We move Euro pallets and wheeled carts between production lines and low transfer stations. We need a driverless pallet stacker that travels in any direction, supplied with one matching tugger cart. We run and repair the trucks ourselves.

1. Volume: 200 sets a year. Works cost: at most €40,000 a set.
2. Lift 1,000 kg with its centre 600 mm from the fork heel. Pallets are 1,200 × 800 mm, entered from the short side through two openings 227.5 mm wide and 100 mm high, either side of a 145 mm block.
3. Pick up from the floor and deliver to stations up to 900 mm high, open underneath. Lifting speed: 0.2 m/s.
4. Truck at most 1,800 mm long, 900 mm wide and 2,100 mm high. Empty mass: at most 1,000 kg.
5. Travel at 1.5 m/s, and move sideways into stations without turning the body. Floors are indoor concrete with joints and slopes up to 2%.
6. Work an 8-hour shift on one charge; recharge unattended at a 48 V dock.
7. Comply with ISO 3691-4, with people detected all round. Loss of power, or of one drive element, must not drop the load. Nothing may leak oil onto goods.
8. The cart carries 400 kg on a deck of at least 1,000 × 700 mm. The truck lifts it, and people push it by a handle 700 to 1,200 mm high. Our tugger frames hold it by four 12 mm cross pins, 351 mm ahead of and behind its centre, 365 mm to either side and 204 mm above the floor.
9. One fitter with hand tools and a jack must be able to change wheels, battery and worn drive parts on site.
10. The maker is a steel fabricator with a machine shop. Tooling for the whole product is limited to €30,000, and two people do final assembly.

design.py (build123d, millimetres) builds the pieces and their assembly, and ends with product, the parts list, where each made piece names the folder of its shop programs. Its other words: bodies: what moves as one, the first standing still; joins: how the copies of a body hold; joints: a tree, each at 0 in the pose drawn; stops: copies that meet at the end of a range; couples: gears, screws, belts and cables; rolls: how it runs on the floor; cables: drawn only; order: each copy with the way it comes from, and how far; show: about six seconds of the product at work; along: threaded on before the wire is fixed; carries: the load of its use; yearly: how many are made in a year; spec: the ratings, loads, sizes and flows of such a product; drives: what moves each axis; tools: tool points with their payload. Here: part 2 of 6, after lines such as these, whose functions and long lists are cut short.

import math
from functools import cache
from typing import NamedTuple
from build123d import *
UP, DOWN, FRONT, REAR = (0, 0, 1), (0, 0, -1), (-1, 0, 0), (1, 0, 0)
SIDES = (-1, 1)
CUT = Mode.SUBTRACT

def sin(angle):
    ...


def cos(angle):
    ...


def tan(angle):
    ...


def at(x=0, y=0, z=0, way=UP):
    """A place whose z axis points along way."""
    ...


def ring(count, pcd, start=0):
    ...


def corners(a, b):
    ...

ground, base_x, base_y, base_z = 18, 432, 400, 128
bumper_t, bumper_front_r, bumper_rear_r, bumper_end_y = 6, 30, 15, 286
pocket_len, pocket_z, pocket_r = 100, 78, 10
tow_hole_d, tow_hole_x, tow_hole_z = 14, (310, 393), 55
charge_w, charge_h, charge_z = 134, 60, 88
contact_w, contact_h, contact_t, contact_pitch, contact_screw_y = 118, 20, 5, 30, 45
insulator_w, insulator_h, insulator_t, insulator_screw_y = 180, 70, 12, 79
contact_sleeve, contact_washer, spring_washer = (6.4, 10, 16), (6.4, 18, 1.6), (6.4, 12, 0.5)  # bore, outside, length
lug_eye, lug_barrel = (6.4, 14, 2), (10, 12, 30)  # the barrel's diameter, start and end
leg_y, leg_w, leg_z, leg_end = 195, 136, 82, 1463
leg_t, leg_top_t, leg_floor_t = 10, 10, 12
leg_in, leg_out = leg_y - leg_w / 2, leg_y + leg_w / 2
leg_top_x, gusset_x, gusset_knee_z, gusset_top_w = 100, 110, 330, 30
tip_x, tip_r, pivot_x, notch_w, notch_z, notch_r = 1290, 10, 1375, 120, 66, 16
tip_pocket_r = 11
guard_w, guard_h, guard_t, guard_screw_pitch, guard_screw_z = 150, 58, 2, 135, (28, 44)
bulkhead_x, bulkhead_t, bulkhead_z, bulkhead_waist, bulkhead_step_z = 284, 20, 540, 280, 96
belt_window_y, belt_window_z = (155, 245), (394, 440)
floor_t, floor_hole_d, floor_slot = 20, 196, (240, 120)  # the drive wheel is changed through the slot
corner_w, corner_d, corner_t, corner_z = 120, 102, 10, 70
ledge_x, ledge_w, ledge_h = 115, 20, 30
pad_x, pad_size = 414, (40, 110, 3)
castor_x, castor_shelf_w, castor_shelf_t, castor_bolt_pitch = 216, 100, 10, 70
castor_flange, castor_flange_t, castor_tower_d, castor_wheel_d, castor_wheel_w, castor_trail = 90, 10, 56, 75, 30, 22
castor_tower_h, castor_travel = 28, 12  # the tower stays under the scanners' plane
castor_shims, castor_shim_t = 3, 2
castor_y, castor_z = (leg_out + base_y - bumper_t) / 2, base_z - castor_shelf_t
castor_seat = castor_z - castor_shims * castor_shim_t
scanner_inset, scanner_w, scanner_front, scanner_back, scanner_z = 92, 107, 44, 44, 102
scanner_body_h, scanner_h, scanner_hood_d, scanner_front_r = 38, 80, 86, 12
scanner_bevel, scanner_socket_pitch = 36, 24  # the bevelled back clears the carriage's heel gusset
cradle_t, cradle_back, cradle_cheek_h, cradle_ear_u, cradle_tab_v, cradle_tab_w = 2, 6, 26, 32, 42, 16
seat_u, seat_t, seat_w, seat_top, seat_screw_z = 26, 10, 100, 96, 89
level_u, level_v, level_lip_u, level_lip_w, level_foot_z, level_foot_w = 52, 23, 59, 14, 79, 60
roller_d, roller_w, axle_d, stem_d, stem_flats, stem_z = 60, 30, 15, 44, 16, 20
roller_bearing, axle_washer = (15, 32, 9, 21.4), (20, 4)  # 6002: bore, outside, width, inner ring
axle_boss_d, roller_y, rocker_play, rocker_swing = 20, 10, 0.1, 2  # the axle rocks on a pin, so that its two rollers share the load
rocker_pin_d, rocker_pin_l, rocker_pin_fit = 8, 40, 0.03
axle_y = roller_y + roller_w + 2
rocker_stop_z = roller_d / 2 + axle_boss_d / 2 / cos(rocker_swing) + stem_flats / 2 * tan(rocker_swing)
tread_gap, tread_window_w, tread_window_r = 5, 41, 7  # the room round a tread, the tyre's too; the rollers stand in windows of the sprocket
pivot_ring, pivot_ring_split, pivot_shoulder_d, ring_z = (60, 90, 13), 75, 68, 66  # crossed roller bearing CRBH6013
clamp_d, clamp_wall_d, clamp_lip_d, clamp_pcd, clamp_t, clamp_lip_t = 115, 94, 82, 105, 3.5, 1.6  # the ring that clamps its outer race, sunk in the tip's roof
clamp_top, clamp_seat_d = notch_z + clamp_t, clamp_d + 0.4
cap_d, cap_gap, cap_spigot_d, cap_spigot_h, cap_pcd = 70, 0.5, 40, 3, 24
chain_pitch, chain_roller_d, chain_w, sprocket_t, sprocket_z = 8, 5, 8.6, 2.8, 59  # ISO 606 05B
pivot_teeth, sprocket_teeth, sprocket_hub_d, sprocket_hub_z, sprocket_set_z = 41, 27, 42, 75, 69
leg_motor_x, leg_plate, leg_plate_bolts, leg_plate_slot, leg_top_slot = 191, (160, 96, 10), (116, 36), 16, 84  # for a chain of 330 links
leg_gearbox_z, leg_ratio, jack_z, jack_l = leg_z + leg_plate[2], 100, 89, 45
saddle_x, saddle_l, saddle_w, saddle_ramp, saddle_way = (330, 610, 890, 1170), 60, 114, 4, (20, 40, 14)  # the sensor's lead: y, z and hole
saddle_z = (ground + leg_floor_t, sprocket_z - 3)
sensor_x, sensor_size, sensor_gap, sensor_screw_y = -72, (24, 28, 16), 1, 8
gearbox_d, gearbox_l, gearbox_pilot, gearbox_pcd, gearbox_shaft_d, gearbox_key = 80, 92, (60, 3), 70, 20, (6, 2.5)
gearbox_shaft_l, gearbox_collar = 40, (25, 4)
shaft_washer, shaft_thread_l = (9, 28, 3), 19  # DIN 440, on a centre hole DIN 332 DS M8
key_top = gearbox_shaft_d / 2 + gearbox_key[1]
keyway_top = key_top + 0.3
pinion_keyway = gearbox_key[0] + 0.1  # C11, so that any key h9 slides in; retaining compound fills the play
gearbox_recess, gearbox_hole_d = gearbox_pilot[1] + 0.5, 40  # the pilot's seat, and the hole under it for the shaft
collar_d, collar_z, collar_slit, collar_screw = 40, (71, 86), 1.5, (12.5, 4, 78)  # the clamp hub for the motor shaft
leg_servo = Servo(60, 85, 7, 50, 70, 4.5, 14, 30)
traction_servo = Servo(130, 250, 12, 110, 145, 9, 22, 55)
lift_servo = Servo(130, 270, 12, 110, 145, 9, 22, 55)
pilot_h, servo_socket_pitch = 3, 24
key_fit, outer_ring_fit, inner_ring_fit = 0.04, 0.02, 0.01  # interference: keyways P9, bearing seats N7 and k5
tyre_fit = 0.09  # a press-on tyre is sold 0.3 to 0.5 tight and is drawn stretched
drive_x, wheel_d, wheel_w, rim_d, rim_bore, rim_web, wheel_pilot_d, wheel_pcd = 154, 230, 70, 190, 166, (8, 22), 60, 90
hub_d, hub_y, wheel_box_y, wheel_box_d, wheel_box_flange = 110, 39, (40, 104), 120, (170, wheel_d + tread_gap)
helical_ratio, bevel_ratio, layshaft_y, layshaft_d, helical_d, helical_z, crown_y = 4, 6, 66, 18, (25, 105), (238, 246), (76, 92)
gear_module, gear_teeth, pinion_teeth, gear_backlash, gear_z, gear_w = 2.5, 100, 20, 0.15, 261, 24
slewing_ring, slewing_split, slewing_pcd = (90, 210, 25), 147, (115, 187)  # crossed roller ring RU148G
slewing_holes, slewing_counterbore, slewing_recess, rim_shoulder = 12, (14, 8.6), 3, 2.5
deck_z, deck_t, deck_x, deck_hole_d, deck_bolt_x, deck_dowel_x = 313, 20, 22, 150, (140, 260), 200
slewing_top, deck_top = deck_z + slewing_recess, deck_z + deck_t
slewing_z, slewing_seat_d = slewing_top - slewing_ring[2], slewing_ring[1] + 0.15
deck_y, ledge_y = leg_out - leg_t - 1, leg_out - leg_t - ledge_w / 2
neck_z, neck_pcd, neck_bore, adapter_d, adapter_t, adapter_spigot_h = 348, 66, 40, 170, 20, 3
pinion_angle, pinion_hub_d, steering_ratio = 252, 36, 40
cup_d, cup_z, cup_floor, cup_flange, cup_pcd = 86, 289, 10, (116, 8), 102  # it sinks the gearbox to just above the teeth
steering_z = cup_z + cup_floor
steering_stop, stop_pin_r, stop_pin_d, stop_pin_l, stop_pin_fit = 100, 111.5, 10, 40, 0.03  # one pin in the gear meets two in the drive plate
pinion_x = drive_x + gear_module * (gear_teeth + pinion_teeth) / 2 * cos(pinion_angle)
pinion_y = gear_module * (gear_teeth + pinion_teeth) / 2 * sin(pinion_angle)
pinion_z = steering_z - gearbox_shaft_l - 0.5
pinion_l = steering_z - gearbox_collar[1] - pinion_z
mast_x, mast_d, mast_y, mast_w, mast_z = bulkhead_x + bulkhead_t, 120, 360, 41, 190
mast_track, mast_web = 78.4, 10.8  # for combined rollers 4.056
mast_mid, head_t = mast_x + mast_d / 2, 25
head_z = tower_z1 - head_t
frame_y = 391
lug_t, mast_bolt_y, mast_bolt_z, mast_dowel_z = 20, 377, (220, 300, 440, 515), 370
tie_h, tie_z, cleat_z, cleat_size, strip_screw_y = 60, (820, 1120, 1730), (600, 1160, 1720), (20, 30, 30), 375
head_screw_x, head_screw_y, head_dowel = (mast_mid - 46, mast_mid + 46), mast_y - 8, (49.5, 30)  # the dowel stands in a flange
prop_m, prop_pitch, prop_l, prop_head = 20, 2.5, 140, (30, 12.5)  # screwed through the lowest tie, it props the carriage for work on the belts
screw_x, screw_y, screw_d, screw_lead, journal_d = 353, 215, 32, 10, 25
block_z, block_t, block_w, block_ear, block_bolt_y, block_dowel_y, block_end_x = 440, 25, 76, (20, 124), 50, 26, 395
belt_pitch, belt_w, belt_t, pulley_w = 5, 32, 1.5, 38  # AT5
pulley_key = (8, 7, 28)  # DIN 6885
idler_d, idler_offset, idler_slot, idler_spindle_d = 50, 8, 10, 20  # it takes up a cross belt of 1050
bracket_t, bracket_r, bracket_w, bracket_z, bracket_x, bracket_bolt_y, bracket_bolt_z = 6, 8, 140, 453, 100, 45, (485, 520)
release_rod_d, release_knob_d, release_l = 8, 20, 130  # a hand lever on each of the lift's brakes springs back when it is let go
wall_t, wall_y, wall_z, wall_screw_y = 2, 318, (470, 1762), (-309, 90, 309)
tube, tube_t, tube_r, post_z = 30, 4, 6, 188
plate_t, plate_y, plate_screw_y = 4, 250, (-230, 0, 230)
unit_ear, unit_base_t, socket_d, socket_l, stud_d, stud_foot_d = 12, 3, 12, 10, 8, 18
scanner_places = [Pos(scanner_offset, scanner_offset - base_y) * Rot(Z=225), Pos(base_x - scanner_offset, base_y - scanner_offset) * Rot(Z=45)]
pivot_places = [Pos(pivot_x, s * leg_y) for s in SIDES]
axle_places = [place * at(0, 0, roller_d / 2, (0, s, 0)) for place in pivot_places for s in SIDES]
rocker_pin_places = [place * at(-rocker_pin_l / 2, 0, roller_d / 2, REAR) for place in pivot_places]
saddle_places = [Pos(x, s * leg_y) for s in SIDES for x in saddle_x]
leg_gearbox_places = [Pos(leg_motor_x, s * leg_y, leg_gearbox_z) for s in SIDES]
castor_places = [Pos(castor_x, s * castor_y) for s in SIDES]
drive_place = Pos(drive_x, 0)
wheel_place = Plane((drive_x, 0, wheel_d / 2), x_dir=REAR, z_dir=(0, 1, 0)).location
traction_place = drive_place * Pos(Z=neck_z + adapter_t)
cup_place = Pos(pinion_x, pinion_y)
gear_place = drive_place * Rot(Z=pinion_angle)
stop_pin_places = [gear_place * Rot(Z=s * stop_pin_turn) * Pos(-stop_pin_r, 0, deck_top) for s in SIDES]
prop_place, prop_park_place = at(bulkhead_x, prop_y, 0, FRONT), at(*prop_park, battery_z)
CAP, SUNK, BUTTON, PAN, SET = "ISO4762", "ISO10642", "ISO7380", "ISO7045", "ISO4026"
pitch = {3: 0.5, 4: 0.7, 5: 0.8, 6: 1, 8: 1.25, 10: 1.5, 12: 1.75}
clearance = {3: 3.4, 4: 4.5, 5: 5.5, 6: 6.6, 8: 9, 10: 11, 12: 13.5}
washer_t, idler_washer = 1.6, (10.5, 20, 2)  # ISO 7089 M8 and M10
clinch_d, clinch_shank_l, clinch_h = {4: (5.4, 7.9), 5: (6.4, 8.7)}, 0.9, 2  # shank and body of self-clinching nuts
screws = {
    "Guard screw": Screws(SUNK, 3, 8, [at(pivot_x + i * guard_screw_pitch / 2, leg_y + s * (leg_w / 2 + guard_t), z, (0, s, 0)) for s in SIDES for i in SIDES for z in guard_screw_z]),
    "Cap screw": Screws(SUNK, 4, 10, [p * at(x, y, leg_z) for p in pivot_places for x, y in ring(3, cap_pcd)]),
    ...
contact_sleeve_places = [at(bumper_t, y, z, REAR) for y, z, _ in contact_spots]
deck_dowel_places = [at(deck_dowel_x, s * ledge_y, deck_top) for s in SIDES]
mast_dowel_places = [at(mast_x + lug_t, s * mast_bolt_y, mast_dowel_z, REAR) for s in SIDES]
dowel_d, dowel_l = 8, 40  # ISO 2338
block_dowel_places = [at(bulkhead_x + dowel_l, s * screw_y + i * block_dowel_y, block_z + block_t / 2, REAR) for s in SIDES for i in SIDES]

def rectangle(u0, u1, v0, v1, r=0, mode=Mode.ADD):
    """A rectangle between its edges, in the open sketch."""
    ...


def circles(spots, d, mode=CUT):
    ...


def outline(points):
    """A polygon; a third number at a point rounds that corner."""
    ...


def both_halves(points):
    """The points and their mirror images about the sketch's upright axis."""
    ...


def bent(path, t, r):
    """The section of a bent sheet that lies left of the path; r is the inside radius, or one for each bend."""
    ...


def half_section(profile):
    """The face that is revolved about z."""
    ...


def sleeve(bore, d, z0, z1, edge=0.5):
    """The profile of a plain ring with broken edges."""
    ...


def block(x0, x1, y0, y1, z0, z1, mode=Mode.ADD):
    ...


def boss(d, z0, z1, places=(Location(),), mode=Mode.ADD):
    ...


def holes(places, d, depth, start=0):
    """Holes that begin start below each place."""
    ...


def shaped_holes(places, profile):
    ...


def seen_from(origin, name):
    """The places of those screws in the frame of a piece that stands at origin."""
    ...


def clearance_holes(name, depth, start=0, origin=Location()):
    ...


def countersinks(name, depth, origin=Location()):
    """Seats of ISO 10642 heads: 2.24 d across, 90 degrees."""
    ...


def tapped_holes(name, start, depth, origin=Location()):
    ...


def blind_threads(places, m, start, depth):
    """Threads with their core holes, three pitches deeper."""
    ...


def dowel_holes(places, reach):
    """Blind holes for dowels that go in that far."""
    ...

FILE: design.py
def blind_holes(name, start, origin=Location()):
    """Blind threads for those screws, two pitches deeper than their tips."""
    m = screws[name].m
    blind_threads(seen_from(origin, name), m, start, math.ceil(screws[name].length - start + 2 * pitch[m]))


def keyway(w, reach, z0, z1):
    """A keyway toward +y, to DIN 6885."""
    block(-w / 2, w / 2, 0, reach, z0, z1, CUT)


def terminals(mouths):
    """Sockets, and for the names in capitals studs on their insulating feet."""
    for name, mouth in mouths.items():
        boss(stud_d if name.isupper() else socket_d, -socket_l, 0, [mouth])
        if name.isupper():
            boss(stud_foot_d, -socket_l, 2 - socket_l, [mouth])


def gear_outline(teeth):
    """Involute teeth of 20 degrees, with the middle of a tooth on the x axis."""
    pitch_r = gear_module * teeth / 2
    base_r, tip, root = pitch_r * cos(20), pitch_r + gear_module, pitch_r - 1.25 * gear_module

    def half_angle(r):
        pressure = math.acos(min(base_r / r, 1))
        return 90 / teeth + math.degrees(-gear_backlash / 2 / pitch_r + tan(20) - math.radians(20) - math.tan(pressure) + pressure)

    def point(r, angle):
        return r * cos(angle), r * sin(angle)

    radii = [root + (tip - root) * k / 5 for k in range(6)]
    with BuildSketch() as sketch:
        with BuildLine():
            for k in range(teeth):
                mid, step = 360 * k / teeth, 360 / teeth
                rise, fall = ([point(r, mid + s * half_angle(r)) for r in radii] for s in SIDES)
                Spline(*rise)
                ThreePointArc(rise[-1], point(tip, mid), fall[-1])
                Spline(*reversed(fall))
                ThreePointArc(fall[0], point(root, mid + step / 2), point(root, mid + step - half_angle(root)))
        make_face()
    return sketch.sketch


def chain_radius(teeth):
    return chain_pitch / 2 / sin(180 / teeth)


def sprocket_tip(teeth):
    return round(chain_radius(teeth) + 1.6, 1)


sprocket_seat_r, sprocket_flank = chain_roller_d / 2 + 0.05, 25


def tooth_gaps(teeth):
    """The roller seats of an ISO 606 sprocket, with straight flanks."""
    r, reach = chain_radius(teeth), 5
    u, v = r - sprocket_seat_r * sin(sprocket_flank), sprocket_seat_r * cos(sprocket_flank)
    far = (u + reach * cos(sprocket_flank), v + reach * sin(sprocket_flank))
    with BuildSketch() as gap:
        with BuildLine():
            ThreePointArc((u, -v), (r - sprocket_seat_r, 0), (u, v))
            Polyline((u, v), far, (far[0], -far[1]), (u, -v))
        make_face()
    return [Rot(Z=360 * k / teeth) * gap.sketch for k in range(teeth)]


def loop(r0, r1, span):
    """What a belt wraps: two circles, span apart along x, and their tangents."""
    angle = math.degrees(math.acos((r0 - r1) / span))
    a, b = (r0 * cos(angle), r0 * sin(angle)), (span + r1 * cos(angle), r1 * sin(angle))
    with BuildSketch() as sketch:
        with BuildLine():
            ThreePointArc(a, (-r0, 0), (a[0], -a[1]))
            Line((a[0], -a[1]), (b[0], -b[1]))
            ThreePointArc((b[0], -b[1]), (span + r1, 0), b)
            Line(b, a)
        make_face()
    return sketch.sketch


def dented_loop(r, idler_r, span):
    """Two equal circles, span apart along x, and their tangents, of which an idler pushes the one at -y inward."""
    slope = math.degrees(math.asin((r + idler_r) / math.hypot(span / 2, idler_offset)) - math.atan(2 * idler_offset / span))
    leave, meet = (r * sin(slope), -r * cos(slope)), (span / 2 - idler_r * sin(slope), idler_r * cos(slope) - idler_offset)
    with BuildSketch() as sketch:
        with BuildLine():
            ThreePointArc((0, r), (-r, 0), leave)
            Line(leave, meet)
            ThreePointArc(meet, (span / 2, idler_r - idler_offset), (span - meet[0], meet[1]))
            Line((span - meet[0], meet[1]), (span - leave[0], leave[1]))
            ThreePointArc((span - leave[0], leave[1]), (span + r, 0), (span, r))
            Line((span, r), (0, r))
        make_face()
    return sketch.sketch


def pulley_radius(teeth):
    return teeth * belt_pitch / (2 * math.pi) - 0.6


# ---------------------------------------------------------------- standard parts
@cache
def make_screw(standard, m, length):
    key = {3: 2.5, 4: 3, 5: 4, 6: 5, 8: 6, 10: 8, 12: 10}[m] * (1 if standard == CAP else 0.5 if standard == SET else 0.78)
    if standard == CAP:
        r = {3: 5.5, 4: 7, 5: 8.5, 6: 10, 8: 13, 10: 16, 12: 18}[m] / 2
        head, top = [(m / 2, 0), (r, 0), (r, m, m / 10), (0, m)], m
    elif standard == SUNK:
        head, top = [(m / 2, -0.62 * m), (1.12 * m, 0), (0, 0)], 0
    elif standard == SET:
        head, top = [(m / 2, 0), (0, 0)], 0
    else:
        r, top = {3: (2.8, 2.4), 5: (4.75, 3.7)}[m] if standard == PAN else (0.95 * m, 0.55 * m)
        head = [(m / 2, 0), (r, 0), (r, 0.25 * top), (0.8 * r, 0.7 * top), (0.5 * r, top), (0, top)]
    with BuildPart() as screw:
        revolve(half_section([(0, -length), (m / 2, -length, min(m / 10, 0.6)), *head]), Axis.Z)
        with BuildSketch(Plane.XY.offset(top)):
            RegularPolygon(key / 2, 6, major_radius=False)
        extrude(amount=-0.45 * m, mode=CUT)
    return screw.part


def fitted(name):
    return [place * make_screw(*screws[name][:3]) for place in screws[name].places]


@cache
def make_nut(m, flats, h):
    with BuildPart() as nut:
        with BuildSketch():
            RegularPolygon(flats / 2, 6, major_radius=False)
            Circle(m / 2, mode=CUT)
        extrude(amount=h)
    return nut.part


@cache
def make_nyloc(m, flats, h, total):
    with BuildPart() as nut:
        add(make_nut(m, flats, h))
        revolve(half_section([(m / 2, h), (0.47 * flats, h), (0.47 * flats, total, 0.8), (m / 2, total)]), Axis.Z)
    return nut.part


@cache
def make_clinch_nut(m):
    shank, body = clinch_d[m]
    with BuildPart() as nut:
        revolve(half_section([(m / 2, -clinch_shank_l), (shank / 2, -clinch_shank_l), (shank / 2, 0), (body / 2, 0), (body / 2, clinch_h), (m / 2, clinch_h)]), Axis.Z)
    return nut.part


@cache
def make_ring(bore, d, h):
    """Washers, standoffs, ring nuts and the rings of bearings."""
    with BuildPart() as part:
        with BuildSketch():
            Circle(d / 2)
            Circle(bore / 2, mode=CUT)
        extrude(amount=h)
    return part.part


def make_inner_ring(bearing):
    return make_ring(bearing[0], bearing[3], bearing[2])


def make_outer_ring(bearing):
    return make_ring(bearing[3] + 0.1, bearing[1], bearing[2])


@cache
def make_pin(d, length, edge):
    with BuildPart() as pin:
        revolve(half_section([(0, 0), (d / 2, 0, edge), (d / 2, length, edge), (0, length)]), Axis.Z)
    return pin.part


@cache
def make_grommet(hole, t):
    bore, lip = hole / 2 - 3, 0.55 * hole
    with BuildPart() as grommet:
        revolve(half_section([(bore, -2), (lip, -2, 1), (lip, 0), (hole / 2, 0), (hole / 2, t), (lip, t), (lip, t + 2, 1), (bore, t + 2)]), Axis.Z)
    return grommet.part


@cache
def make_stud():
    with BuildPart() as stud:
        revolve(half_section([(0, 0), (2, 0), (2, 16, 0.45), (0, 16)]), Axis.Z)
    return stud.part


@cache
def make_key(narrower=0):
    w, h, length = pulley_key
    with BuildPart() as key:
        with BuildSketch(Plane.XZ.offset(4 - journal_d / 2)):
            SlotOverall(length, w - narrower, rotation=90)
        extrude(amount=-h)
    return key.part


def release_lever(z):
    """A spring brake's hand lever, toward the door."""
    boss(release_rod_d, 0, release_l, [at(0, 0, z, FRONT)])
    with Locations((-release_l, 0, z)):
        Sphere(release_knob_d / 2)


@cache
def make_servo(servo):
    """The case of a servo motor with its encoder cap and terminals; the shaft points down."""
    half, cap_l = servo.frame / 2, 0.16 * servo.length
    relief = servo.pcd / 2 - servo.hole_d * 0.9
    with BuildPart() as case:
        with BuildSketch():
            RectangleRounded(servo.frame, servo.frame, servo.frame / 14)
            circles(ring(4, servo.pcd, 45), servo.hole_d)
        extrude(amount=servo.flange_t)
        with BuildSketch(Plane.XY.offset(servo.flange_t)):
            Rectangle(servo.frame, servo.frame)
            Rectangle(2 * relief, 2 * relief, rotation=45, mode=Mode.INTERSECT)
        extrude(amount=servo.length - cap_l - servo.flange_t)
        revolve(half_section([(0, servo.length - cap_l), (0.88 * half, servo.length - cap_l), (0.88 * half, servo.length, 3), (0, servo.length)]), Axis.Z)
        boss(servo.pilot_d, -pilot_h, 0)
        terminals(servo_sockets(servo))
        if servo is lift_servo:
            release_lever(servo.length - cap_l / 2)
        boss(servo.shaft_d + 0.1, -pilot_h, 0.76 * servo.length, mode=CUT)
        boss(0.52 * servo.frame + 1, 0.14 * servo.length, 0.6 * servo.length, mode=CUT)
    return case.part


def servo_sockets(servo):
    """The mouths of a motor's terminals: on top of the motor that swivels, on the front of the others."""
    names = ("U", "V", "W", "brake", "encoder") if servo in (traction_servo, lift_servo) else ("motor", "encoder")
    if servo is traction_servo:
        return {name: at(x, y, servo.length + socket_l) for name, (x, y) in zip(names, ring(len(names), 2 * servo_socket_pitch))}
    return {name: at(-servo.frame / 2 - socket_l, 0, 0.6 * servo.length + (k - (len(names) - 1) / 2) * servo_socket_pitch, FRONT) for k, name in enumerate(names)}


@cache
def make_rotor(servo):
    with BuildPart() as rotor:
        boss(servo.shaft_d, -servo.shaft_l, 0.76 * servo.length - 0.1)
        boss(0.52 * servo.frame, 0.14 * servo.length + 0.1, 0.6 * servo.length - 0.1)
        if servo in (lift_servo, traction_servo):
            block(-3, 3, 0, servo.shaft_d / 2 + 2.5, 4 - servo.shaft_l, 36 - servo.shaft_l)
        if servo is lift_servo:
            holes([at(0, 0, -servo.shaft_l, DOWN)], 8, shaft_thread_l)
    return rotor.part


@cache
def make_gearbox():
    """The case of a planetary gearbox, on its output face."""
    adapter_z = gearbox_l - 22
    with BuildPart() as case:
        revolve(half_section([(0, -gearbox_pilot[1]), (gearbox_pilot[0] / 2, -gearbox_pilot[1], 0.5), (gearbox_pilot[0] / 2, 0), (gearbox_d / 2, 0, 1), (gearbox_d / 2, adapter_z, 2), (0, adapter_z)]), Axis.Z)
        with BuildSketch(Plane.XY.offset(adapter_z)):
            RectangleRounded(64, 64, 5)
        extrude(amount=gearbox_l - adapter_z)
        revolve(half_section([(0, -5), (gearbox_collar[0] / 2 + 0.05, -5), (gearbox_collar[0] / 2 + 0.05, 24), (28, 24), (28, 44), (15.1, 44), (15.1, collar_z[0] - 1),
                              (collar_d / 2 + 1, collar_z[0] - 1), (collar_d / 2 + 1, gearbox_l - pilot_h - 1),
                              (leg_servo.pilot_d / 2 + 0.02, gearbox_l - pilot_h - 1), (leg_servo.pilot_d / 2 + 0.02, gearbox_l), (0, gearbox_l)]), Axis.Z, mode=CUT)
        holes([at(x, y, 0, DOWN) for x, y in ring(4, gearbox_pcd, 45)], 6, 14)
        holes([at(x, y, gearbox_l) for x, y in ring(4, leg_servo.pcd, 45)], 4, 12)
        boss(10, 0, gearbox_d / 2, [at(*collar_screw, (0, 1, 0))], CUT)
    return case.part


@cache
def make_gearbox_output():
    r, collar_r, end = gearbox_shaft_d / 2, gearbox_collar[0] / 2, -gearbox_shaft_l
    with BuildPart() as shaft:
        revolve(half_section([(0, end), (r, end, 0.5), (r, -gearbox_collar[1]), (collar_r, -gearbox_collar[1]), (collar_r, 24.1), (27.5, 24.1), (27.5, 43.9), (0, 43.9)]), Axis.Z)
        block(-gearbox_key[0] / 2, gearbox_key[0] / 2, 0, key_top, end + 2, end + 30)
        holes([at(0, 0, end, DOWN)], 8, shaft_thread_l)
    return shaft.part


@cache
def make_gearbox_input():
    with BuildPart() as hub:
        boss(30, 44.1, collar_z[0])
        boss(collar_d, *collar_z)
        boss(leg_servo.shaft_d, gearbox_l - leg_servo.shaft_l - 1, gearbox_l, mode=CUT)
        block(0, collar_d, -collar_slit / 2, collar_slit / 2, gearbox_l - leg_servo.shaft_l - 1, gearbox_l, CUT)
        seat = [at(*collar_screw, (0, 1, 0))]
        boss(9, 0, collar_d / 2, seat, CUT)
        holes(seat, clearance[5], collar_screw[1])
        holes(seat, 5, collar_d / 2, collar_screw[1])
    return hub.part


# ---------------------------------------------------------------- chassis: one weldment
def make_bumper():
    front, rear = bumper_front_r - bumper_t, bumper_rear_r - bumper_t
    with BuildPart() as bumper:
        with BuildSketch(Plane.XY.offset(ground)):
            add(bent([(base_x, bumper_end_y), (base_x, base_y), (0, base_y), (0, -base_y), (base_x, -base_y), (base_x, -bumper_end_y)], bumper_t, (rear, front, front, rear)))
        extrude(amount=base_z - ground)
        with BuildSketch(Plane.YZ):
            rectangle(-base_y - pocket_len, pocket_len - base_y, pocket_z, base_z + pocket_len, pocket_r)
            rectangle(-charge_w / 2, charge_w / 2, charge_z - charge_h / 2, charge_z + charge_h / 2, 5)
        extrude(amount=bumper_front_r, mode=CUT)
        with BuildSketch(Plane.XZ.offset(base_y)):
            rectangle(-pocket_len, pocket_len, pocket_z, base_z + pocket_len, pocket_r)
        extrude(amount=-bumper_front_r, mode=CUT)
        with BuildSketch(Plane.XZ.offset(-base_y)):
            rectangle(base_x - pocket_len, base_x + pocket_len, pocket_z, base_z + pocket_len, pocket_r)
        extrude(amount=base_y - bumper_end_y, mode=CUT)
        holes([at(x, s * base_y, tow_hole_z, (0, s, 0)) for s in SIDES for x in tow_hole_x], tow_hole_d, bumper_t)
        countersinks("Insulator screw", bumper_t)
    return bumper.part


def make_bulkhead():
    with BuildPart() as bulkhead:
        with BuildSketch(Plane.YZ.offset(bulkhead_x)):
            add(outline(both_halves([
                (leg_in, ground), (leg_in, leg_z), (leg_out, leg_z), (leg_out, ground), (base_y - bumper_t, ground), (base_y - bumper_t, bulkhead_step_z),
                (bulkhead_waist, bulkhead_step_z, 15), (bulkhead_waist, mast_z, 15), (frame_y, mast_z), (frame_y, bulkhead_z)])))
            for s in SIDES:
                rectangle(s * belt_window_y[0], s * belt_window_y[1], *belt_window_z, 10, CUT)
        extrude(amount=bulkhead_t)
        tapped_holes("Mast bolt", lug_t, bulkhead_t)
        tapped_holes("Block bolt", block_ear[0], bulkhead_t)
        tapped_holes("Bracket bolt", bracket_t, bulkhead_t)
        tapped_holes("Brake bracket bolt", bracket_t, bulkhead_t)
        tapped_holes("Idler bracket bolt", bracket_t, bulkhead_t)
        tapped_holes("Frame bolt", tube_t, bulkhead_t)
        tapped_holes("Wall screw", wall_t, bulkhead_t)
        holes([at(mast_x, s * leg_y, jack_z, REAR) for s in SIDES], screws["Jack screw"].m, bulkhead_t)
        holes(mast_dowel_places, dowel_d, bulkhead_t, lug_t)
        holes(block_dowel_places, dowel_d, dowel_l)
    return bulkhead.part


def make_floor_plate():
    with BuildPart() as plate:
        with BuildSketch(Plane.XY.offset(ground)):
            rectangle(bumper_t, bulkhead_x, -leg_in, leg_in)
            with Locations((drive_x, 0)):
                Circle(floor_hole_d / 2, mode=CUT)
                RectangleRounded(*floor_slot, 20, mode=CUT)
        extrude(amount=floor_t)
    return plate.part


@cache
def make_leg_inner_side():
    with BuildPart() as side:
        with BuildSketch(Plane.XZ):
            rectangle(bumper_t, tip_x, ground, leg_z)
        extrude(amount=leg_t / 2, both=True)
    return side.part


@cache
def make_leg_outer_side():
    """The leg's outer wall, which rises inside the tower as the gusset of the bulkhead."""
    with BuildPart() as side:
        with BuildSketch(Plane.XZ):
            add(outline([(bumper_t, ground), (tip_x, ground), (tip_x, leg_z), (bulkhead_x, leg_z), (bulkhead_x, bulkhead_z), (bulkhead_x - gusset_top_w, bulkhead_z),
                         (gusset_x, gusset_knee_z, 20), (gusset_x, leg_z, 10), (bumper_t, leg_z)]))
        extrude(amount=leg_t / 2, both=True)
    return side.part


@cache
def make_leg_top():
    with BuildPart() as top:
        with BuildSketch(Plane.XY.offset(leg_z - leg_top_t)):
            rectangle(leg_top_x, tip_x, leg_t - leg_w / 2, leg_w / 2 - leg_t)
            with Locations((leg_motor_x, 0)):
                SlotCenterToCenter(leg_plate_slot, leg_top_slot, mode=CUT)
        extrude(amount=leg_top_t)
        tapped_holes("Leg plate bolt", washer_t + leg_plate[2], leg_top_t, Pos(Y=leg_y))
    return top.part


@cache
def make_leg_bottom():
    """The leg's tension flange runs on to the gusset's front edge, like the top; its slot gives a way to the sprocket and the chain."""
    with BuildPart() as bottom:
        with BuildSketch(Plane.XY.offset(ground)):
            rectangle(leg_top_x, tip_x, leg_t - leg_w / 2, leg_w / 2 - leg_t)
            with Locations((leg_motor_x, 0)):
                SlotCenterToCenter(leg_plate_slot, leg_top_slot, mode=CUT)
        extrude(amount=leg_floor_t)
        countersinks("Saddle screw", leg_floor_t, Pos(Y=leg_y))
    return bottom.part


@cache
def make_leg_tip(guarded):
    """The block that carries the pivot's ring, about the pivot's axis."""
    root, end, half = tip_x - pivot_x, leg_end - pivot_x, leg_w / 2
    with BuildPart() as tip:
        with BuildSketch(Plane.XY.offset(ground)):
            add(outline([(root, -half), (end, -half, tip_r), (end, half, tip_r), (root, half)]))
        extrude(amount=leg_z - ground)
        with BuildSketch(Plane.XY.offset(ground)):
            rectangle(root - 2 * tip_pocket_r, notch_w / 2, leg_t - half, half - leg_t, tip_pocket_r)
        extrude(amount=notch_z - ground, mode=CUT)
        with BuildSketch(Plane.XZ):
            rectangle(-notch_w / 2, notch_w / 2, -notch_r, notch_z, notch_r)
        extrude(amount=half, both=True, mode=CUT)
        seat_r, relief_r, relief_z = (pivot_ring[1] - outer_ring_fit) / 2, clamp_lip_d / 2, ring_top + cap_gap
        revolve(half_section([(0, notch_z), (clamp_seat_d / 2, notch_z), (clamp_seat_d / 2, clamp_top), (seat_r + 0.4, clamp_top), (seat_r, clamp_top + 0.4), (seat_r, ring_top),
                              (relief_r, ring_top), (relief_r, relief_z), (cap_d / 2 + cap_gap, relief_z), (cap_d / 2 + cap_gap, leg_z), (0, leg_z)]), Axis.Z, mode=CUT)
        blind_holes("Clamp screw", clamp_t, pivot_places[0])
        blind_holes("Sensor screw", sensor_size[2], pivot_places[0])
        if guarded:
            places = seen_from(pivot_places[1], "Guard screw")
            holes([p for p in places if p.position.X < 0], 3, leg_t, guard_t)
            blind_threads([p for p in places if p.position.X > 0], 3, guard_t, 7)
    return tip.part


@cache
def make_wheel_guard():
    with BuildPart() as guard:
        with BuildSketch(Plane.XZ.offset(-leg_w / 2)):
            rectangle(-guard_w / 2, guard_w / 2, ground, ground + guard_h, 3)
        extrude(amount=-guard_t)
        countersinks("Guard screw", guard_t, pivot_places[1])
    return guard.part


@cache
def make_corner_plate():
    with BuildPart() as plate:
        with BuildSketch():
            add(outline([(0, 0, bumper_front_r - bumper_t + 1), (corner_w, 0), (corner_w, corner_d, 10), (0, corner_d)]))
        extrude(amount=-corner_t)
    return plate.part


@cache
def make_scanner_seat():
    with BuildPart() as seat:
        with BuildSketch(Plane.YZ.offset(seat_u)):
            rectangle(-seat_w / 2, seat_w / 2, corner_z, seat_top)
        extrude(amount=-seat_t)
        tapped_holes("Seat screw", cradle_t, seat_t, scanner_places[0])
    return seat.part


@cache
def make_castor_shelf():
    with BuildPart() as shelf:
        with BuildSketch(Plane.XY.offset(castor_z)):
            Rectangle(castor_shelf_w, base_y - bumper_t - leg_out)
            Circle(castor_tower_d / 2 + 1, mode=CUT)
        extrude(amount=castor_shelf_t)
        clearance_holes("Castor bolt", castor_shelf_t, origin=castor_places[0])
    return shelf.part


@cache
def make_castor_shim():
    with BuildPart() as shim:
        with BuildSketch():
            RectangleRounded(castor_flange, castor_flange, 6)
            Circle(castor_tower_d / 2 + 1, mode=CUT)
            circles(corners(castor_bolt_pitch, castor_bolt_pitch), clearance[8])
        extrude(amount=castor_shim_t)
    return shim.part


@cache
def make_ledge():
    origin = Pos(Y=ledge_y)
    with BuildPart() as ledge:
        with BuildSketch(Plane.YZ.offset(ledge_x)):
            rectangle(-ledge_w / 2, ledge_w / 2, deck_z - ledge_h, deck_z)
        extrude(amount=bulkhead_x - ledge_x)
        tapped_holes("Deck bolt", deck_t, ledge_h, origin)
        holes([at(deck_dowel_x, 0, deck_z)], dowel_d, ledge_h)
    return ledge.part


@cache
def make_fork_pad():
    with BuildPart() as pad:
        with BuildSketch():
            RectangleRounded(*pad_size[:2], 5)
        extrude(amount=pad_size[2])
    return pad.part


# ---------------------------------------------------------------- leg wheels and their steering
ring_top = ring_z + pivot_ring[2]
pivot_top, pivot_seat_r = ring_top - 0.2, (pivot_ring[0] + inner_ring_fit) / 2
pivot_profile = [
    (0, stem_z), (stem_d / 2, stem_z, 1), (stem_d / 2, sprocket_z), (sprocket_tip(pivot_teeth), sprocket_z), (sprocket_tip(pivot_teeth), sprocket_z + sprocket_t),
    (pivot_shoulder_d / 2, sprocket_z + sprocket_t), (pivot_shoulder_d / 2, ring_z), (pivot_seat_r, ring_z), (pivot_seat_r, pivot_top, 0.5),
    (cap_spigot_d / 2, pivot_top), (cap_spigot_d / 2, pivot_top - cap_spigot_h), (0, pivot_top - cap_spigot_h)]
cap_profile = [
    (0, ring_top - cap_spigot_h), (cap_spigot_d / 2 - 0.03, ring_top - cap_spigot_h, 0.5), (cap_spigot_d / 2 - 0.03, ring_top), (pivot_shoulder_d / 2, ring_top),
    (pivot_shoulder_d / 2, ring_top + cap_gap), (cap_d / 2, ring_top + cap_gap), (cap_d / 2, leg_z, 0.5), (0, leg_z)]
clamp_profile = [
    (clamp_lip_d / 2, ring_z - clamp_lip_t), (clamp_wall_d / 2, ring_z - clamp_lip_t, 0.3), (clamp_wall_d / 2, notch_z), (clamp_d / 2, notch_z, 0.3),
    (clamp_d / 2, clamp_top, 0.3), (pivot_ring[1] / 2 + 0.05, clamp_top, 0.4), (pivot_ring[1] / 2 + 0.05, ring_z), (clamp_lip_d / 2, ring_z)]
saddle_section = both_halves([(saddle_l / 2, saddle_z[0]), (saddle_l / 2, saddle_z[1] - saddle_ramp), (saddle_l / 2 - saddle_ramp, saddle_z[1])])
axle_half = [(axle_boss_d / 2, roller_y, 0.3), (axle_d / 2 - 0.005, roller_y), (axle_d / 2 - 0.005, axle_y - 0.2, 0.5), (0, axle_y - 0.2)]
axle_profile = [*[(r, -z, *edge) for r, z, *edge in reversed(axle_half)], *axle_half]
roller_spacer_profile = sleeve(axle_d + 0.2, 20, roller_y + roller_bearing[2], axle_y - roller_bearing[2], 0.3)
axle_washer_profile = [(0, axle_y), (axle_washer[0] / 2, axle_y, 0.3), (axle_washer[0] / 2, axle_y + axle_washer[1], 0.5), (0, axle_y + axle_washer[1])]


def tread_window():
    """The room for the roller at +y, as seen from above."""
    with BuildSketch() as window:
        Circle(roller_y + 1 + roller_w + tread_gap)
        rectangle(-tread_window_w / 2, tread_window_w / 2, stem_flats / 2, leg_w, mode=Mode.INTERSECT)
        fillet(window.vertices(), tread_window_r)
    return window.sketch


@cache
def make_pivot():
    """Its stem is a clevis for the axle, whose swing ends on the roof of the slot."""
    with BuildPart() as pivot:
        revolve(half_section(pivot_profile), Axis.Z)
        with BuildSketch(Plane.XY.offset(sprocket_z)):
            add(tooth_gaps(pivot_teeth))
        extrude(amount=sprocket_t, mode=CUT)
        for s in SIDES:
            block(-stem_d, stem_d, s * stem_flats / 2, s * stem_d, stem_z, sprocket_z, CUT)
        with BuildSketch(Plane.XY.offset(sprocket_z)):
            add([Rot(Z=turn) * tread_window() for turn in (0, 180)])
        extrude(amount=roller_d + tread_gap - sprocket_z, mode=CUT)
        block(-axle_boss_d / 2 - rocker_play, axle_boss_d / 2 + rocker_play, -stem_flats, stem_flats, stem_z, rocker_stop_z, CUT)
        holes([at(stem_d / 2, 0, roller_d / 2, REAR)], rocker_pin_d, stem_d)
        blind_holes("Cap screw", leg_z - pivot_top + cap_spigot_h, pivot_places[0])
    return pivot.part


@cache
def make_clamp_ring():
    with BuildPart() as clamp:
        revolve(half_section(clamp_profile), Axis.Z)
        countersinks("Clamp screw", clamp_t, pivot_places[0])
    return clamp.part


@cache
def make_chain_saddle():
    """Both strands of the chain slide on it."""
    with BuildPart() as saddle:
        with BuildSketch(Plane.XZ):
            add(outline(saddle_section))
        extrude(amount=saddle_w / 2, both=True)
        holes([at(saddle_l / 2, *saddle_way[:2], REAR)], saddle_way[2], saddle_l)
        blind_holes("Saddle screw", leg_floor_t, saddle_places[0])
    return saddle.part


@cache
def make_pivot_sensor():
    """It counts the teeth of the pivot's sprocket, from inside the chain's loop."""
    length, w, h = sensor_size
    with BuildPart() as sensor:
        with BuildSketch(Plane.XY.offset(notch_z)):
            rectangle(sensor_x - length / 2, sensor_x + length / 2, -w / 2, w / 2, 2)
        extrude(amount=-h)
        block(sensor_x, -sprocket_tip(pivot_teeth) - sensor_gap, -5, 5, sprocket_z - 3, sprocket_z + sprocket_t + 3)
        clearance_holes("Sensor screw", h, origin=pivot_places[0])
    return sensor.part


@cache
def make_leg_cap():
    with BuildPart() as cap:
        revolve(half_section(cap_profile), Axis.Z)
        countersinks("Cap screw", leg_z - ring_top + cap_spigot_h, pivot_places[0])
    return cap.part


@cache
def make_axle():
    with BuildPart() as axle:
        revolve(half_section(axle_profile), Axis.Z)
        blind_threads([at(0, 0, s * (axle_y - 0.2), (0, 0, s)) for s in SIDES], 5, 0, 14)
        boss(rocker_pin_d + rocker_play, 0, rocker_pin_l, [axle_places[0].inverse() * rocker_pin_places[0]], CUT)
    return axle.part


@cache
def make_roller_spacer():
    with BuildPart() as spacer:
        revolve(half_section(roller_spacer_profile), Axis.Z)
    return spacer.part


@cache
def make_axle_washer():
    with BuildPart() as washer:
        revolve(half_section(axle_washer_profile), Axis.Z)
        countersinks("Axle screw", axle_washer[1], axle_places[0])
    return washer.part


@cache
def make_leg_roller():
    z0, z1, seat, depth = roller_y + 1, axle_y - 1, (roller_bearing[1] - outer_ring_fit) / 2, roller_bearing[2] - 1
    with BuildPart() as roller:
        revolve(half_section([(seat, z0, 0.5), (roller_d / 2, z0, 3), (roller_d / 2, z1, 3), (seat, z1, 0.5), (seat, z1 - depth), (seat - 2.5, z1 - depth), (seat - 2.5, z0 + depth), (seat, z0 + depth)]), Axis.Z)
    return roller.part


@cache
def make_leg_motor_plate():
    """A jack screw in the bulkhead pushes it along its slots to tension the chain."""
    with BuildPart() as plate:
        with BuildSketch():
            RectangleRounded(*leg_plate[:2], 8)
            Circle(gearbox_hole_d / 2, mode=CUT)
            with Locations(*corners(*leg_plate_bolts)):
                SlotCenterToCenter(leg_plate_slot, clearance[8], mode=CUT)
        extrude(amount=-leg_plate[2])
        seat = gearbox_pilot[0] / 2 + 0.02
        revolve(half_section([(0, -gearbox_recess), (seat, -gearbox_recess), (seat, -0.4), (seat + 0.4, 0), (0, 0)]), Axis.Z, mode=CUT)
        clearance_holes("Leg gearbox screw", leg_plate[2], origin=leg_gearbox_places[0])
    return plate.part


@cache
def make_sprocket():
    foot = leg_gearbox_z - gearbox_shaft_l
    with BuildPart() as sprocket:
        with BuildSketch(Plane.XY.offset(sprocket_z)):
            Circle(sprocket_tip(sprocket_teeth))
            add(tooth_gaps(sprocket_teeth), mode=CUT)
        extrude(amount=sprocket_t)
        boss(sprocket_hub_d, foot, sprocket_hub_z)
        boss(gearbox_shaft_d, foot, leg_z, mode=CUT)
        keyway(gearbox_key[0], keyway_top, foot, leg_z)
        holes([at(0, sprocket_hub_d / 2, sprocket_set_z, (0, 1, 0))], 6, 12)
    return sprocket.part

@cache
def make_chain():
    """A roller chain as a band: side plates that straddle the teeth, joined over their tips."""
    span, small, large = pivot_x - leg_motor_x, sprocket_teeth, pivot_teeth
    with BuildPart() as chain:
        with BuildSketch(Plane.XY.offset(sprocket_t / 2)):
            add(loop(chain_radius(small) + 3.5, chain_radius(large) + 3.5, span))
            add(loop(chain_radius(small) - 3.5, chain_radius(large) - 3.5, span), mode=CUT)
        extrude(amount=chain_w / 2, both=True)
        with BuildSketch(Plane.XY.offset(sprocket_t / 2)):
            add(loop(sprocket_tip(small), sprocket_tip(large), span))
        extrude(amount=sprocket_t / 2 + 0.1, both=True, mode=CUT)
    return chain.part


# ---------------------------------------------------------------- sprung castors
@cache
def make_castor_housing():
    with BuildPart() as housing:
        with BuildSketch(Plane.XY.offset(castor_seat)):
            RectangleRounded(castor_flange, castor_flange, 6)
            circles(corners(castor_bolt_pitch, castor_bolt_pitch), 8)
        extrude(amount=-castor_flange_t)
        foot, top = castor_seat - castor_flange_t, castor_seat + castor_tower_h
        revolve(half_section([(0, castor_seat), (castor_tower_d / 2, castor_seat), (castor_tower_d / 2, top, 3), (0, top)]), Axis.Z)
        revolve(half_section([(0, foot), (12.55, foot), (12.55, castor_seat + 6), (18.1, castor_seat + 6), (18.1, castor_seat + 16.2), (0, castor_seat + 16.2)]), Axis.Z, mode=CUT)
    return housing.part


@cache
def make_castor_fork():
    axle_z, bridge_z, neck = castor_wheel_d / 2, castor_wheel_d + 6, castor_seat - castor_flange_t - castor_travel
    with BuildPart() as fork:
        with BuildSketch(Plane.XZ):
            add(outline([(-26, bridge_z + 6), (castor_trail - 12, axle_z - 11, 8), (castor_trail + 12, axle_z - 11, 8), (36, bridge_z + 6)]))
        extrude(amount=castor_wheel_w / 2 + 6, both=True)
        block(-50, 60, -castor_wheel_w / 2 - 1, castor_wheel_w / 2 + 1, 0, bridge_z, CUT)
        revolve(half_section([(0, bridge_z + 6), (32, bridge_z + 6), (32, neck), (12.5, neck), (12.5, castor_seat + 6.1), (18, castor_seat + 6.1), (18, castor_seat + 16.1), (0, castor_seat + 16.1)]), Axis.Z)
        boss(12, -castor_wheel_w / 2 - 9, castor_wheel_w / 2 + 9, [at(castor_trail, 0, axle_z, (0, 1, 0))])
    return fork.part


@cache
def make_castor_wheel():
    half = castor_wheel_w / 2
    with BuildPart() as wheel:
        revolve(half_section([(6.03, -half - 0.9), (12, -half - 0.9), (12, -half), (castor_wheel_d / 2, -half, 3), (castor_wheel_d / 2, half, 3), (12, half), (12, half + 0.9), (6.03, half + 0.9)]), Axis.Z)
    return wheel.part


# ---------------------------------------------------------------- safety scanners and charging contacts
@cache
def make_scanner_cradle():
    half, floor_z = scanner_w / 2 + cradle_t, scanner_z - cradle_t
    flat = half - 2 * cradle_t
    with BuildPart() as cradle:
        with BuildSketch(Plane.YZ.offset(-cradle_back)):
            add(bent([(-half, scanner_z + cradle_cheek_h), (-half, floor_z), (half, floor_z), (half, scanner_z + cradle_cheek_h)], cradle_t, cradle_t))
        extrude(amount=cradle_back + seat_u - 12)
        with BuildSketch(Plane.XZ.offset(-half), Plane.XZ.offset(half - cradle_t)):
            rectangle(0, cradle_ear_u, scanner_z + 3 * cradle_t, scanner_z + cradle_cheek_h)
        extrude(amount=cradle_t)
        with BuildSketch(Plane.XY.offset(floor_z)):
            rectangle(0, seat_u - cradle_t, -flat, flat)
            rectangle(0, scanner_front, -level_v - level_lip_w / 2, level_v + level_lip_w / 2)
            for s in SIDES:
                rectangle(0, level_lip_u, s * (level_v - level_lip_w / 2), s * (level_v + level_lip_w / 2), 3)
        extrude(amount=cradle_t)
        for s in SIDES:
            with BuildSketch(Plane.XZ.offset(-s * cradle_tab_v)):
                add(bent([(seat_u + cradle_t, seat_screw_z - 8), (seat_u + cradle_t, scanner_z), (seat_u - 8, scanner_z)], cradle_t, cradle_t))
            extrude(amount=cradle_tab_w / 2, both=True)
        for name in ("Seat screw", "Scanner screw", "Levelling screw"):
            clearance_holes(name, cradle_t, origin=scanner_places[0])
    return cradle.part


@cache
def make_level_foot():
    with BuildPart() as foot:
        with BuildSketch(Plane.XZ):
            add(bent([(seat_u, seat_top), (seat_u, level_foot_z), (level_lip_u, level_foot_z)], cradle_t, cradle_t))
        extrude(amount=level_foot_w / 2, both=True)
        clearance_holes("Seat screw", cradle_t, origin=scanner_places[0])
        holes([at(level_u, s * level_v, level_foot_z + cradle_t) for s in SIDES], clinch_d[5][0], cradle_t)
    return foot.part


scanner_back_place = at(scanner_bevel / 2 - scanner_back, (scanner_w - scanner_bevel) / 2, scanner_z + scanner_body_h / 2, (-1, 1, 0))
scanner_sockets = {name: Pos(s * scanner_socket_pitch / 2 * cos(45), s * scanner_socket_pitch / 2 * sin(45)) * scanner_back_place * Pos(Z=socket_l) for s, name in zip(SIDES, ("safety", "network"))}


def scanner_plan():
    half = scanner_w / 2
    side = [(scanner_front, half, scanner_front_r), (scanner_bevel - scanner_back, half), (-scanner_back, half - scanner_bevel)]
    return outline([*side, *[(p[0], -p[1], *p[2:]) for p in reversed(side)]])


@cache
def make_scanner():
    body_top = scanner_z + scanner_body_h
    with BuildPart() as scanner:
        with BuildSketch(Plane.XY.offset(scanner_z)):
            add(scanner_plan())
        extrude(amount=scanner_body_h)
        chamfer(scanner.edges().group_by(Axis.Z)[0], cradle_t)
        top = scanner_z + scanner_h
        revolve(half_section([(0, body_top), (scanner_hood_d / 2 - 9, body_top), (scanner_hood_d / 2 - 1, top - 8), (scanner_hood_d / 2, top - 8), (scanner_hood_d / 2, top, 2), (0, top)]), Axis.Z)
        block(scanner_front - 1, scanner_front, -14, 14, scanner_z + 14, scanner_z + 28, CUT)  # display
        terminals(scanner_sockets)
        tapped_holes("Scanner screw", cradle_t, 11, scanner_places[0])
    return scanner.part


def make_insulator():
    with BuildPart() as insulator:
        with BuildSketch(Plane.YZ.offset(bumper_t)):
            rectangle(-insulator_w / 2, insulator_w / 2, charge_z - insulator_h / 2, charge_z + insulator_h / 2, 5)
        extrude(amount=insulator_t)
        tapped_holes("Insulator screw", bumper_t, insulator_t)
        boss(contact_sleeve[1] + 0.2, 0, insulator_t, contact_sleeve_places, CUT)
    return insulator.part


@cache
def make_cable_lug():
    d, start, end = lug_barrel
    with BuildPart() as lug:
        add(make_ring(*lug_eye))
        block(lug_eye[0] / 2 + 1, start + d / 2, -d / 2, d / 2, 0, lug_eye[2])
        boss(d, start, end, [at(0, 0, d / 2 + 0.5, REAR)])
    return lug.part


@cache
def make_contact():
    with BuildPart() as contact:
        with BuildSketch(Plane.YZ.offset(bumper_t)):
            RectangleRounded(contact_w, contact_h, 3)
        extrude(amount=-contact_t)
        countersinks("Contact screw", contact_t, Pos(Z=charge_z + contact_pitch / 2))
    return contact.part


# ---------------------------------------------------------------- drive unit
gear_tip, pinion_tip = gear_module * (gear_teeth + 2) / 2, gear_module * (pinion_teeth + 2) / 2
gear_profile = [(slewing_ring[0] / 2 + 0.02, gear_z, 0.5), (gear_tip, gear_z), (gear_tip, gear_z + gear_w), (slewing_split / 2 - 3, gear_z + gear_w),
                (slewing_split / 2 - 3, slewing_z, 0.5), (slewing_ring[0] / 2 + 0.02, slewing_z, 0.5)]
pinion_w = gear_z + gear_w + 1 - pinion_z
pinion_profile = [(gearbox_shaft_d / 2, 0, 0.5), (pinion_tip, 0), (pinion_tip, pinion_w), (pinion_hub_d / 2, pinion_w), (pinion_hub_d / 2, pinion_l, 1), (gearbox_shaft_d / 2, pinion_l, 0.5)]
rim_profile = [(wheel_pilot_d / 2 + 0.02, rim_web[0], 0.5), (rim_bore / 2, rim_web[0]), (rim_bore / 2, -wheel_w / 2, 1), (rim_d / 2, -wheel_w / 2, 1), (rim_d / 2, wheel_w / 2),
               (rim_d / 2 + rim_shoulder, wheel_w / 2), (rim_d / 2 + rim_shoulder, wheel_w / 2 + rim_shoulder, 0.5), (rim_bore / 2, wheel_w / 2 + rim_shoulder, 1),
               (rim_bore / 2, rim_web[1]), (wheel_pilot_d / 2 + 0.02, rim_web[1], 0.5)]
cup_profile = [(gearbox_hole_d / 2, cup_z, 0.5), (cup_d / 2 - 0.015, cup_z, 0.5), (cup_d / 2 - 0.015, deck_top), (cup_flange[0] / 2, deck_top, 0.5), (cup_flange[0] / 2, deck_top + cup_flange[1], 1),
               (gearbox_d / 2 + 0.5, deck_top + cup_flange[1], 1), (gearbox_d / 2 + 0.5, steering_z), (gearbox_pilot[0] / 2 + 0.01, steering_z, 0.5),
               (gearbox_pilot[0] / 2 + 0.01, steering_z - gearbox_recess), (gearbox_hole_d / 2, steering_z - gearbox_recess)]
adapter_profile = [(neck_bore / 2, -adapter_t), (slewing_ring[0] / 2 + 0.02, -adapter_t), (slewing_ring[0] / 2 + 0.02, -adapter_t - adapter_spigot_h, 0.5), (adapter_d / 2, -adapter_t - adapter_spigot_h, 1),
                   (adapter_d / 2, 0, 1), (traction_servo.pilot_d / 2 + 0.02, 0, 0.5), (traction_servo.pilot_d / 2 + 0.02, -pilot_h - 1), (neck_bore / 2, -pilot_h - 1)]
wheel_box_shaft_d, wheel_box_input_d, wheel_box_thread = 50, 36, 16
slewing_grip = slewing_ring[2] - slewing_counterbore[1]
inner_bolt_grip = slewing_grip + slewing_z - gear_z


def make_deck():
    """The drive plate: the whole drive unit is built on it and lowered into the chassis. Its recess and its bore set the gears' centres."""
    seat_r = slewing_seat_d / 2
    with BuildPart() as deck:
        with BuildSketch(Plane.XY.offset(deck_z)):
            add(outline([(deck_x, 60 - deck_y, 20), (gusset_x, -deck_y, 20), (bulkhead_x - 2, -deck_y, 5), (bulkhead_x - 2, deck_y, 5), (gusset_x, deck_y, 20), (deck_x, deck_y - 60, 20)]))
            circles([(drive_x, 0)], deck_hole_d)
            circles([(pinion_x, pinion_y)], cup_d)
        extrude(amount=deck_t)
        shaped_holes([drive_place], [(0, deck_z), (seat_r + 0.4, deck_z), (seat_r, deck_z + 0.4), (seat_r, slewing_top), (0, slewing_top)])
        clearance_holes("Deck bolt", deck_t)
        tapped_holes("Cup screw", cup_flange[1], deck_t)
        tapped_holes("Outer ring bolt", slewing_grip, deck_t)
        holes(deck_dowel_places, dowel_d, deck_t)
        holes(stop_pin_places, stop_pin_d, deck_t)
    return deck.part


def make_gearbox_cup():
    with BuildPart() as cup:
        revolve(half_section(cup_profile), Axis.Z)
        countersinks("Steering gearbox screw", cup_floor, cup_place)
        clearance_holes("Cup screw", cup_flange[1], origin=cup_place)
    return cup.part


def slewing_bolt_holes(name):
    clearance_holes(name, slewing_grip, origin=drive_place)
    boss(slewing_counterbore[0], 0, slewing_counterbore[1], seen_from(drive_place, name), CUT)


def make_slewing_inner():
    with BuildPart() as inner:
        revolve(half_section([(slewing_ring[0] / 2, slewing_z), (slewing_split / 2, slewing_z), (slewing_split / 2, slewing_top), (slewing_ring[0] / 2, slewing_top)]), Axis.Z)
        revolve(half_section(raceway(slewing_split, slewing_z + slewing_ring[2] / 2, 5)), Axis.Z)
        slewing_bolt_holes("Inner ring bolt")
    return inner.part


def make_slewing_outer():
    with BuildPart() as outer:
        revolve(half_section([(slewing_split / 2 + 0.05, slewing_z), (slewing_ring[1] / 2, slewing_z, 1), (slewing_ring[1] / 2, slewing_top, 1), (slewing_split / 2 + 0.05, slewing_top)]), Axis.Z)
        revolve(half_section(raceway(slewing_split, slewing_z + slewing_ring[2] / 2, 5.07)), Axis.Z, mode=CUT)
        slewing_bolt_holes("Outer ring bolt")
    return outer.part


def raceway(d, z, reach):
    """The square track of a crossed roller ring."""
    return [(d / 2 - reach, z), (d / 2, z - reach), (d / 2 + reach, z), (d / 2, z + reach)]


@cache
def make_pivot_ring(outer):
    bore, d, h = pivot_ring
    with BuildPart() as part:
        r0, r1 = (pivot_ring_split / 2 + 0.05, d / 2) if outer else (bore / 2, pivot_ring_split / 2)
        revolve(half_section([(r0, 0), (r1, 0), (r1, h), (r0, h)]), Axis.Z)
        revolve(half_section(raceway(pivot_ring_split, h / 2, 3.57 if outer else 3.5)), Axis.Z, mode=CUT if outer else Mode.ADD)
    return part.part


def make_steering_gear():
    with BuildPart() as gear:
        revolve(half_section(gear_profile), Axis.Z)
        with BuildSketch(Plane.XY.offset(gear_z)):
            Circle(gear_tip + 1)
            add(gear_outline(gear_teeth), mode=CUT)
        extrude(amount=gear_w, mode=CUT)
        clearance_holes("Inner ring bolt", slewing_z - gear_z, slewing_grip, gear_place)
        holes([at(-stop_pin_r, 0, gear_z + gear_w)], stop_pin_d, gear_w)
    return gear.part


def make_pinion():
    with BuildPart() as pinion:
        revolve(half_section(pinion_profile), Axis.Z)
        with BuildSketch():
            Circle(pinion_tip + 1)
            add(gear_outline(pinion_teeth), mode=CUT)
        extrude(amount=pinion_w, mode=CUT)
        keyway(pinion_keyway, keyway_top, 0, pinion_l)
    return pinion.part


def make_wheel_gearbox():
    """The case of the bevel-helical wheel gear, about the steering axis."""
    axle_z, (flange_d, flange_z) = wheel_d / 2, wheel_box_flange
    axle = [at(0, 0, axle_z, (0, 1, 0))]
    with BuildPart() as case:
        with BuildSketch(Plane.XZ.offset(-wheel_box_y[0])):
            circles([(0, axle_z)], wheel_box_d, Mode.ADD)
            add(outline([(-wheel_box_d / 2, axle_z), (wheel_box_d / 2, axle_z), (45, flange_z), (-45, flange_z)]))
        extrude(amount=wheel_box_y[0] - wheel_box_y[1])
        with BuildSketch(Plane.XY.offset(flange_z)):
            Circle(flange_d / 2)
            circles([(0, layshaft_y)], helical_d[1] + 11, Mode.ADD)
        extrude(amount=gear_z - flange_z)
        revolve(half_section([(0, gear_z), (slewing_ring[0] / 2, gear_z), (slewing_ring[0] / 2, neck_z, 1), (0, neck_z)]), Axis.Z)
        boss(wheel_box_shaft_d + 0.1, wheel_box_y[0], crown_y[0], axle, CUT)
        boss(100.2, *crown_y, axle, CUT)
        boss(layshaft_d + 0.1, axle_z, helical_z[0], [Pos(Y=layshaft_y)], CUT)
        boss(helical_d[1] + 2, *helical_z, [Pos(Y=layshaft_y)], CUT)
        boss(helical_d[0] + 2, helical_z[0], gear_z, mode=CUT)
        boss(wheel_box_input_d + 12.2, gear_z, gear_z + 20, mode=CUT)
        boss(wheel_box_input_d + 0.1, gear_z, neck_z, mode=CUT)
        tapped_holes("Inner ring bolt", inner_bolt_grip, wheel_box_thread, drive_place)
        tapped_holes("Adapter screw", adapter_t - pilot_h - 1, 18, drive_place)
    return case.part


def make_wheel_gearbox_input():
    floor = neck_z + adapter_t - traction_servo.shaft_l - 1
    with BuildPart() as shaft:
        boss(helical_d[0], helical_z[0] + 0.1, gear_z + 0.1)
        boss(wheel_box_input_d + 12, gear_z + 0.1, gear_z + 19.9)
        boss(wheel_box_input_d, gear_z + 0.1, neck_z)
        boss(traction_servo.shaft_d, floor, neck_z, mode=CUT)
        keyway(6, traction_servo.shaft_d / 2 + 2.8, floor, neck_z)
    return shaft.part


def make_wheel_gearbox_layshaft():
    """The helical wheel and the bevel pinion."""
    with BuildPart() as shaft:
        boss(helical_d[1], helical_z[0] + 0.1, helical_z[1] - 0.1)
        boss(layshaft_d, (wheel_d + wheel_box_shaft_d) / 2 + 1, helical_z[0] + 0.1)
    return shaft.part


def make_wheel_hub():
    """The wheel gear's output flange, along its axis."""
    with BuildPart() as hub:
        revolve(half_section([(0, rim_web[0] + 2), (wheel_pilot_d / 2, rim_web[0] + 2, 1), (wheel_pilot_d / 2, rim_web[1]), (hub_d / 2, rim_web[1]), (hub_d / 2, hub_y), (wheel_box_shaft_d / 2, hub_y),
                              (wheel_box_shaft_d / 2, crown_y[0] + 0.1), (50, crown_y[0] + 0.1), (50, crown_y[1] - 0.1), (0, crown_y[1] - 0.1)]), Axis.Z)
        tapped_holes("Wheel bolt", rim_web[1] - rim_web[0], hub_y - rim_web[1], wheel_place)
    return hub.part


def make_wheel_rim():
    with BuildPart() as rim:
        revolve(half_section(rim_profile), Axis.Z)
        clearance_holes("Wheel bolt", rim_web[1] - rim_web[0], origin=wheel_place)
    return rim.part


def make_tyre():
    with BuildPart() as tyre:
        revolve(half_section([((rim_d - tyre_fit) / 2, -wheel_w / 2), (wheel_d / 2, -wheel_w / 2, 4), (wheel_d / 2, wheel_w / 2, 4), ((rim_d - tyre_fit) / 2, wheel_w / 2)]), Axis.Z)
    return tyre.part


def make_motor_adapter():
    with BuildPart() as adapter:
        revolve(half_section(adapter_profile), Axis.Z)
        countersinks("Adapter screw", adapter_t, traction_place)
        tapped_holes("Traction motor bolt", traction_servo.flange_t, adapter_t + adapter_spigot_h, traction_place)
    return adapter.part


# ---------------------------------------------------------------- mast: one weldment, bolted to the bulkhead
@cache
def make_mast_channel():
    """About the middle of the web's outer face."""
    with BuildPart() as channel:
        with BuildSketch(Plane.XY.offset(mast_z)):
            rectangle(-mast_d / 2, mast_d / 2, 0, mast_w)
            rectangle(-mast_track / 2, mast_track / 2, mast_web, mast_w, mode=CUT)
        extrude(amount=head_z - mast_z)
        blind_holes("Head screw", head_t, Pos(mast_mid, -mast_y))
        dowel_holes([at(*head_dowel, head_z)], dowel_l - head_t)
    return channel.part


@cache
def make_mast_lug():
    with BuildPart() as lug:
        with BuildSketch(Plane.YZ):
            rectangle(0, frame_y - mast_y, mast_z, bulkhead_z)
            circles([(mast_bolt_y - mast_y, z) for z in mast_bolt_z], clearance[12])
            circles([(mast_bolt_y - mast_y, mast_dowel_z)], dowel_d)
        extrude(amount=lug_t / 2, both=True)
    return lug.part


@cache
def make_mast_tie():
    origin = Pos(Z=tie_z[1])
    with BuildPart() as tie:
        with BuildSketch(Plane.XZ):
            rectangle(bulkhead_x, mast_x, -tie_h / 2, tie_h / 2)
        extrude(amount=frame_y, both=True)
        tapped_holes("Frame bolt", tube_t, bulkhead_t, origin)
        tapped_holes("Wall screw", wall_t, bulkhead_t, origin)
        tapped_holes("Plate screw", plate_t, bulkhead_t, origin)
        holes([prop_place], prop_m, bulkhead_t)
    return tie.part


def make_prop_bolt():
    with BuildPart() as bolt:
        with BuildSketch():
            RegularPolygon(prop_head[0] / 2, 6, major_radius=False)
        extrude(amount=prop_head[1])
        revolve(half_section([(0, -prop_l), (prop_m / 2, -prop_l, 0.6), (prop_m / 2, 0), (0, 0)]), Axis.Z)
    return bolt.part


@cache
def make_cleat():
    with BuildPart() as cleat:
        with BuildSketch(Plane.YZ):
            Rectangle(*cleat_size[1:])
            Circle(2, mode=CUT)
        extrude(amount=-cleat_size[0])
    return cleat.part
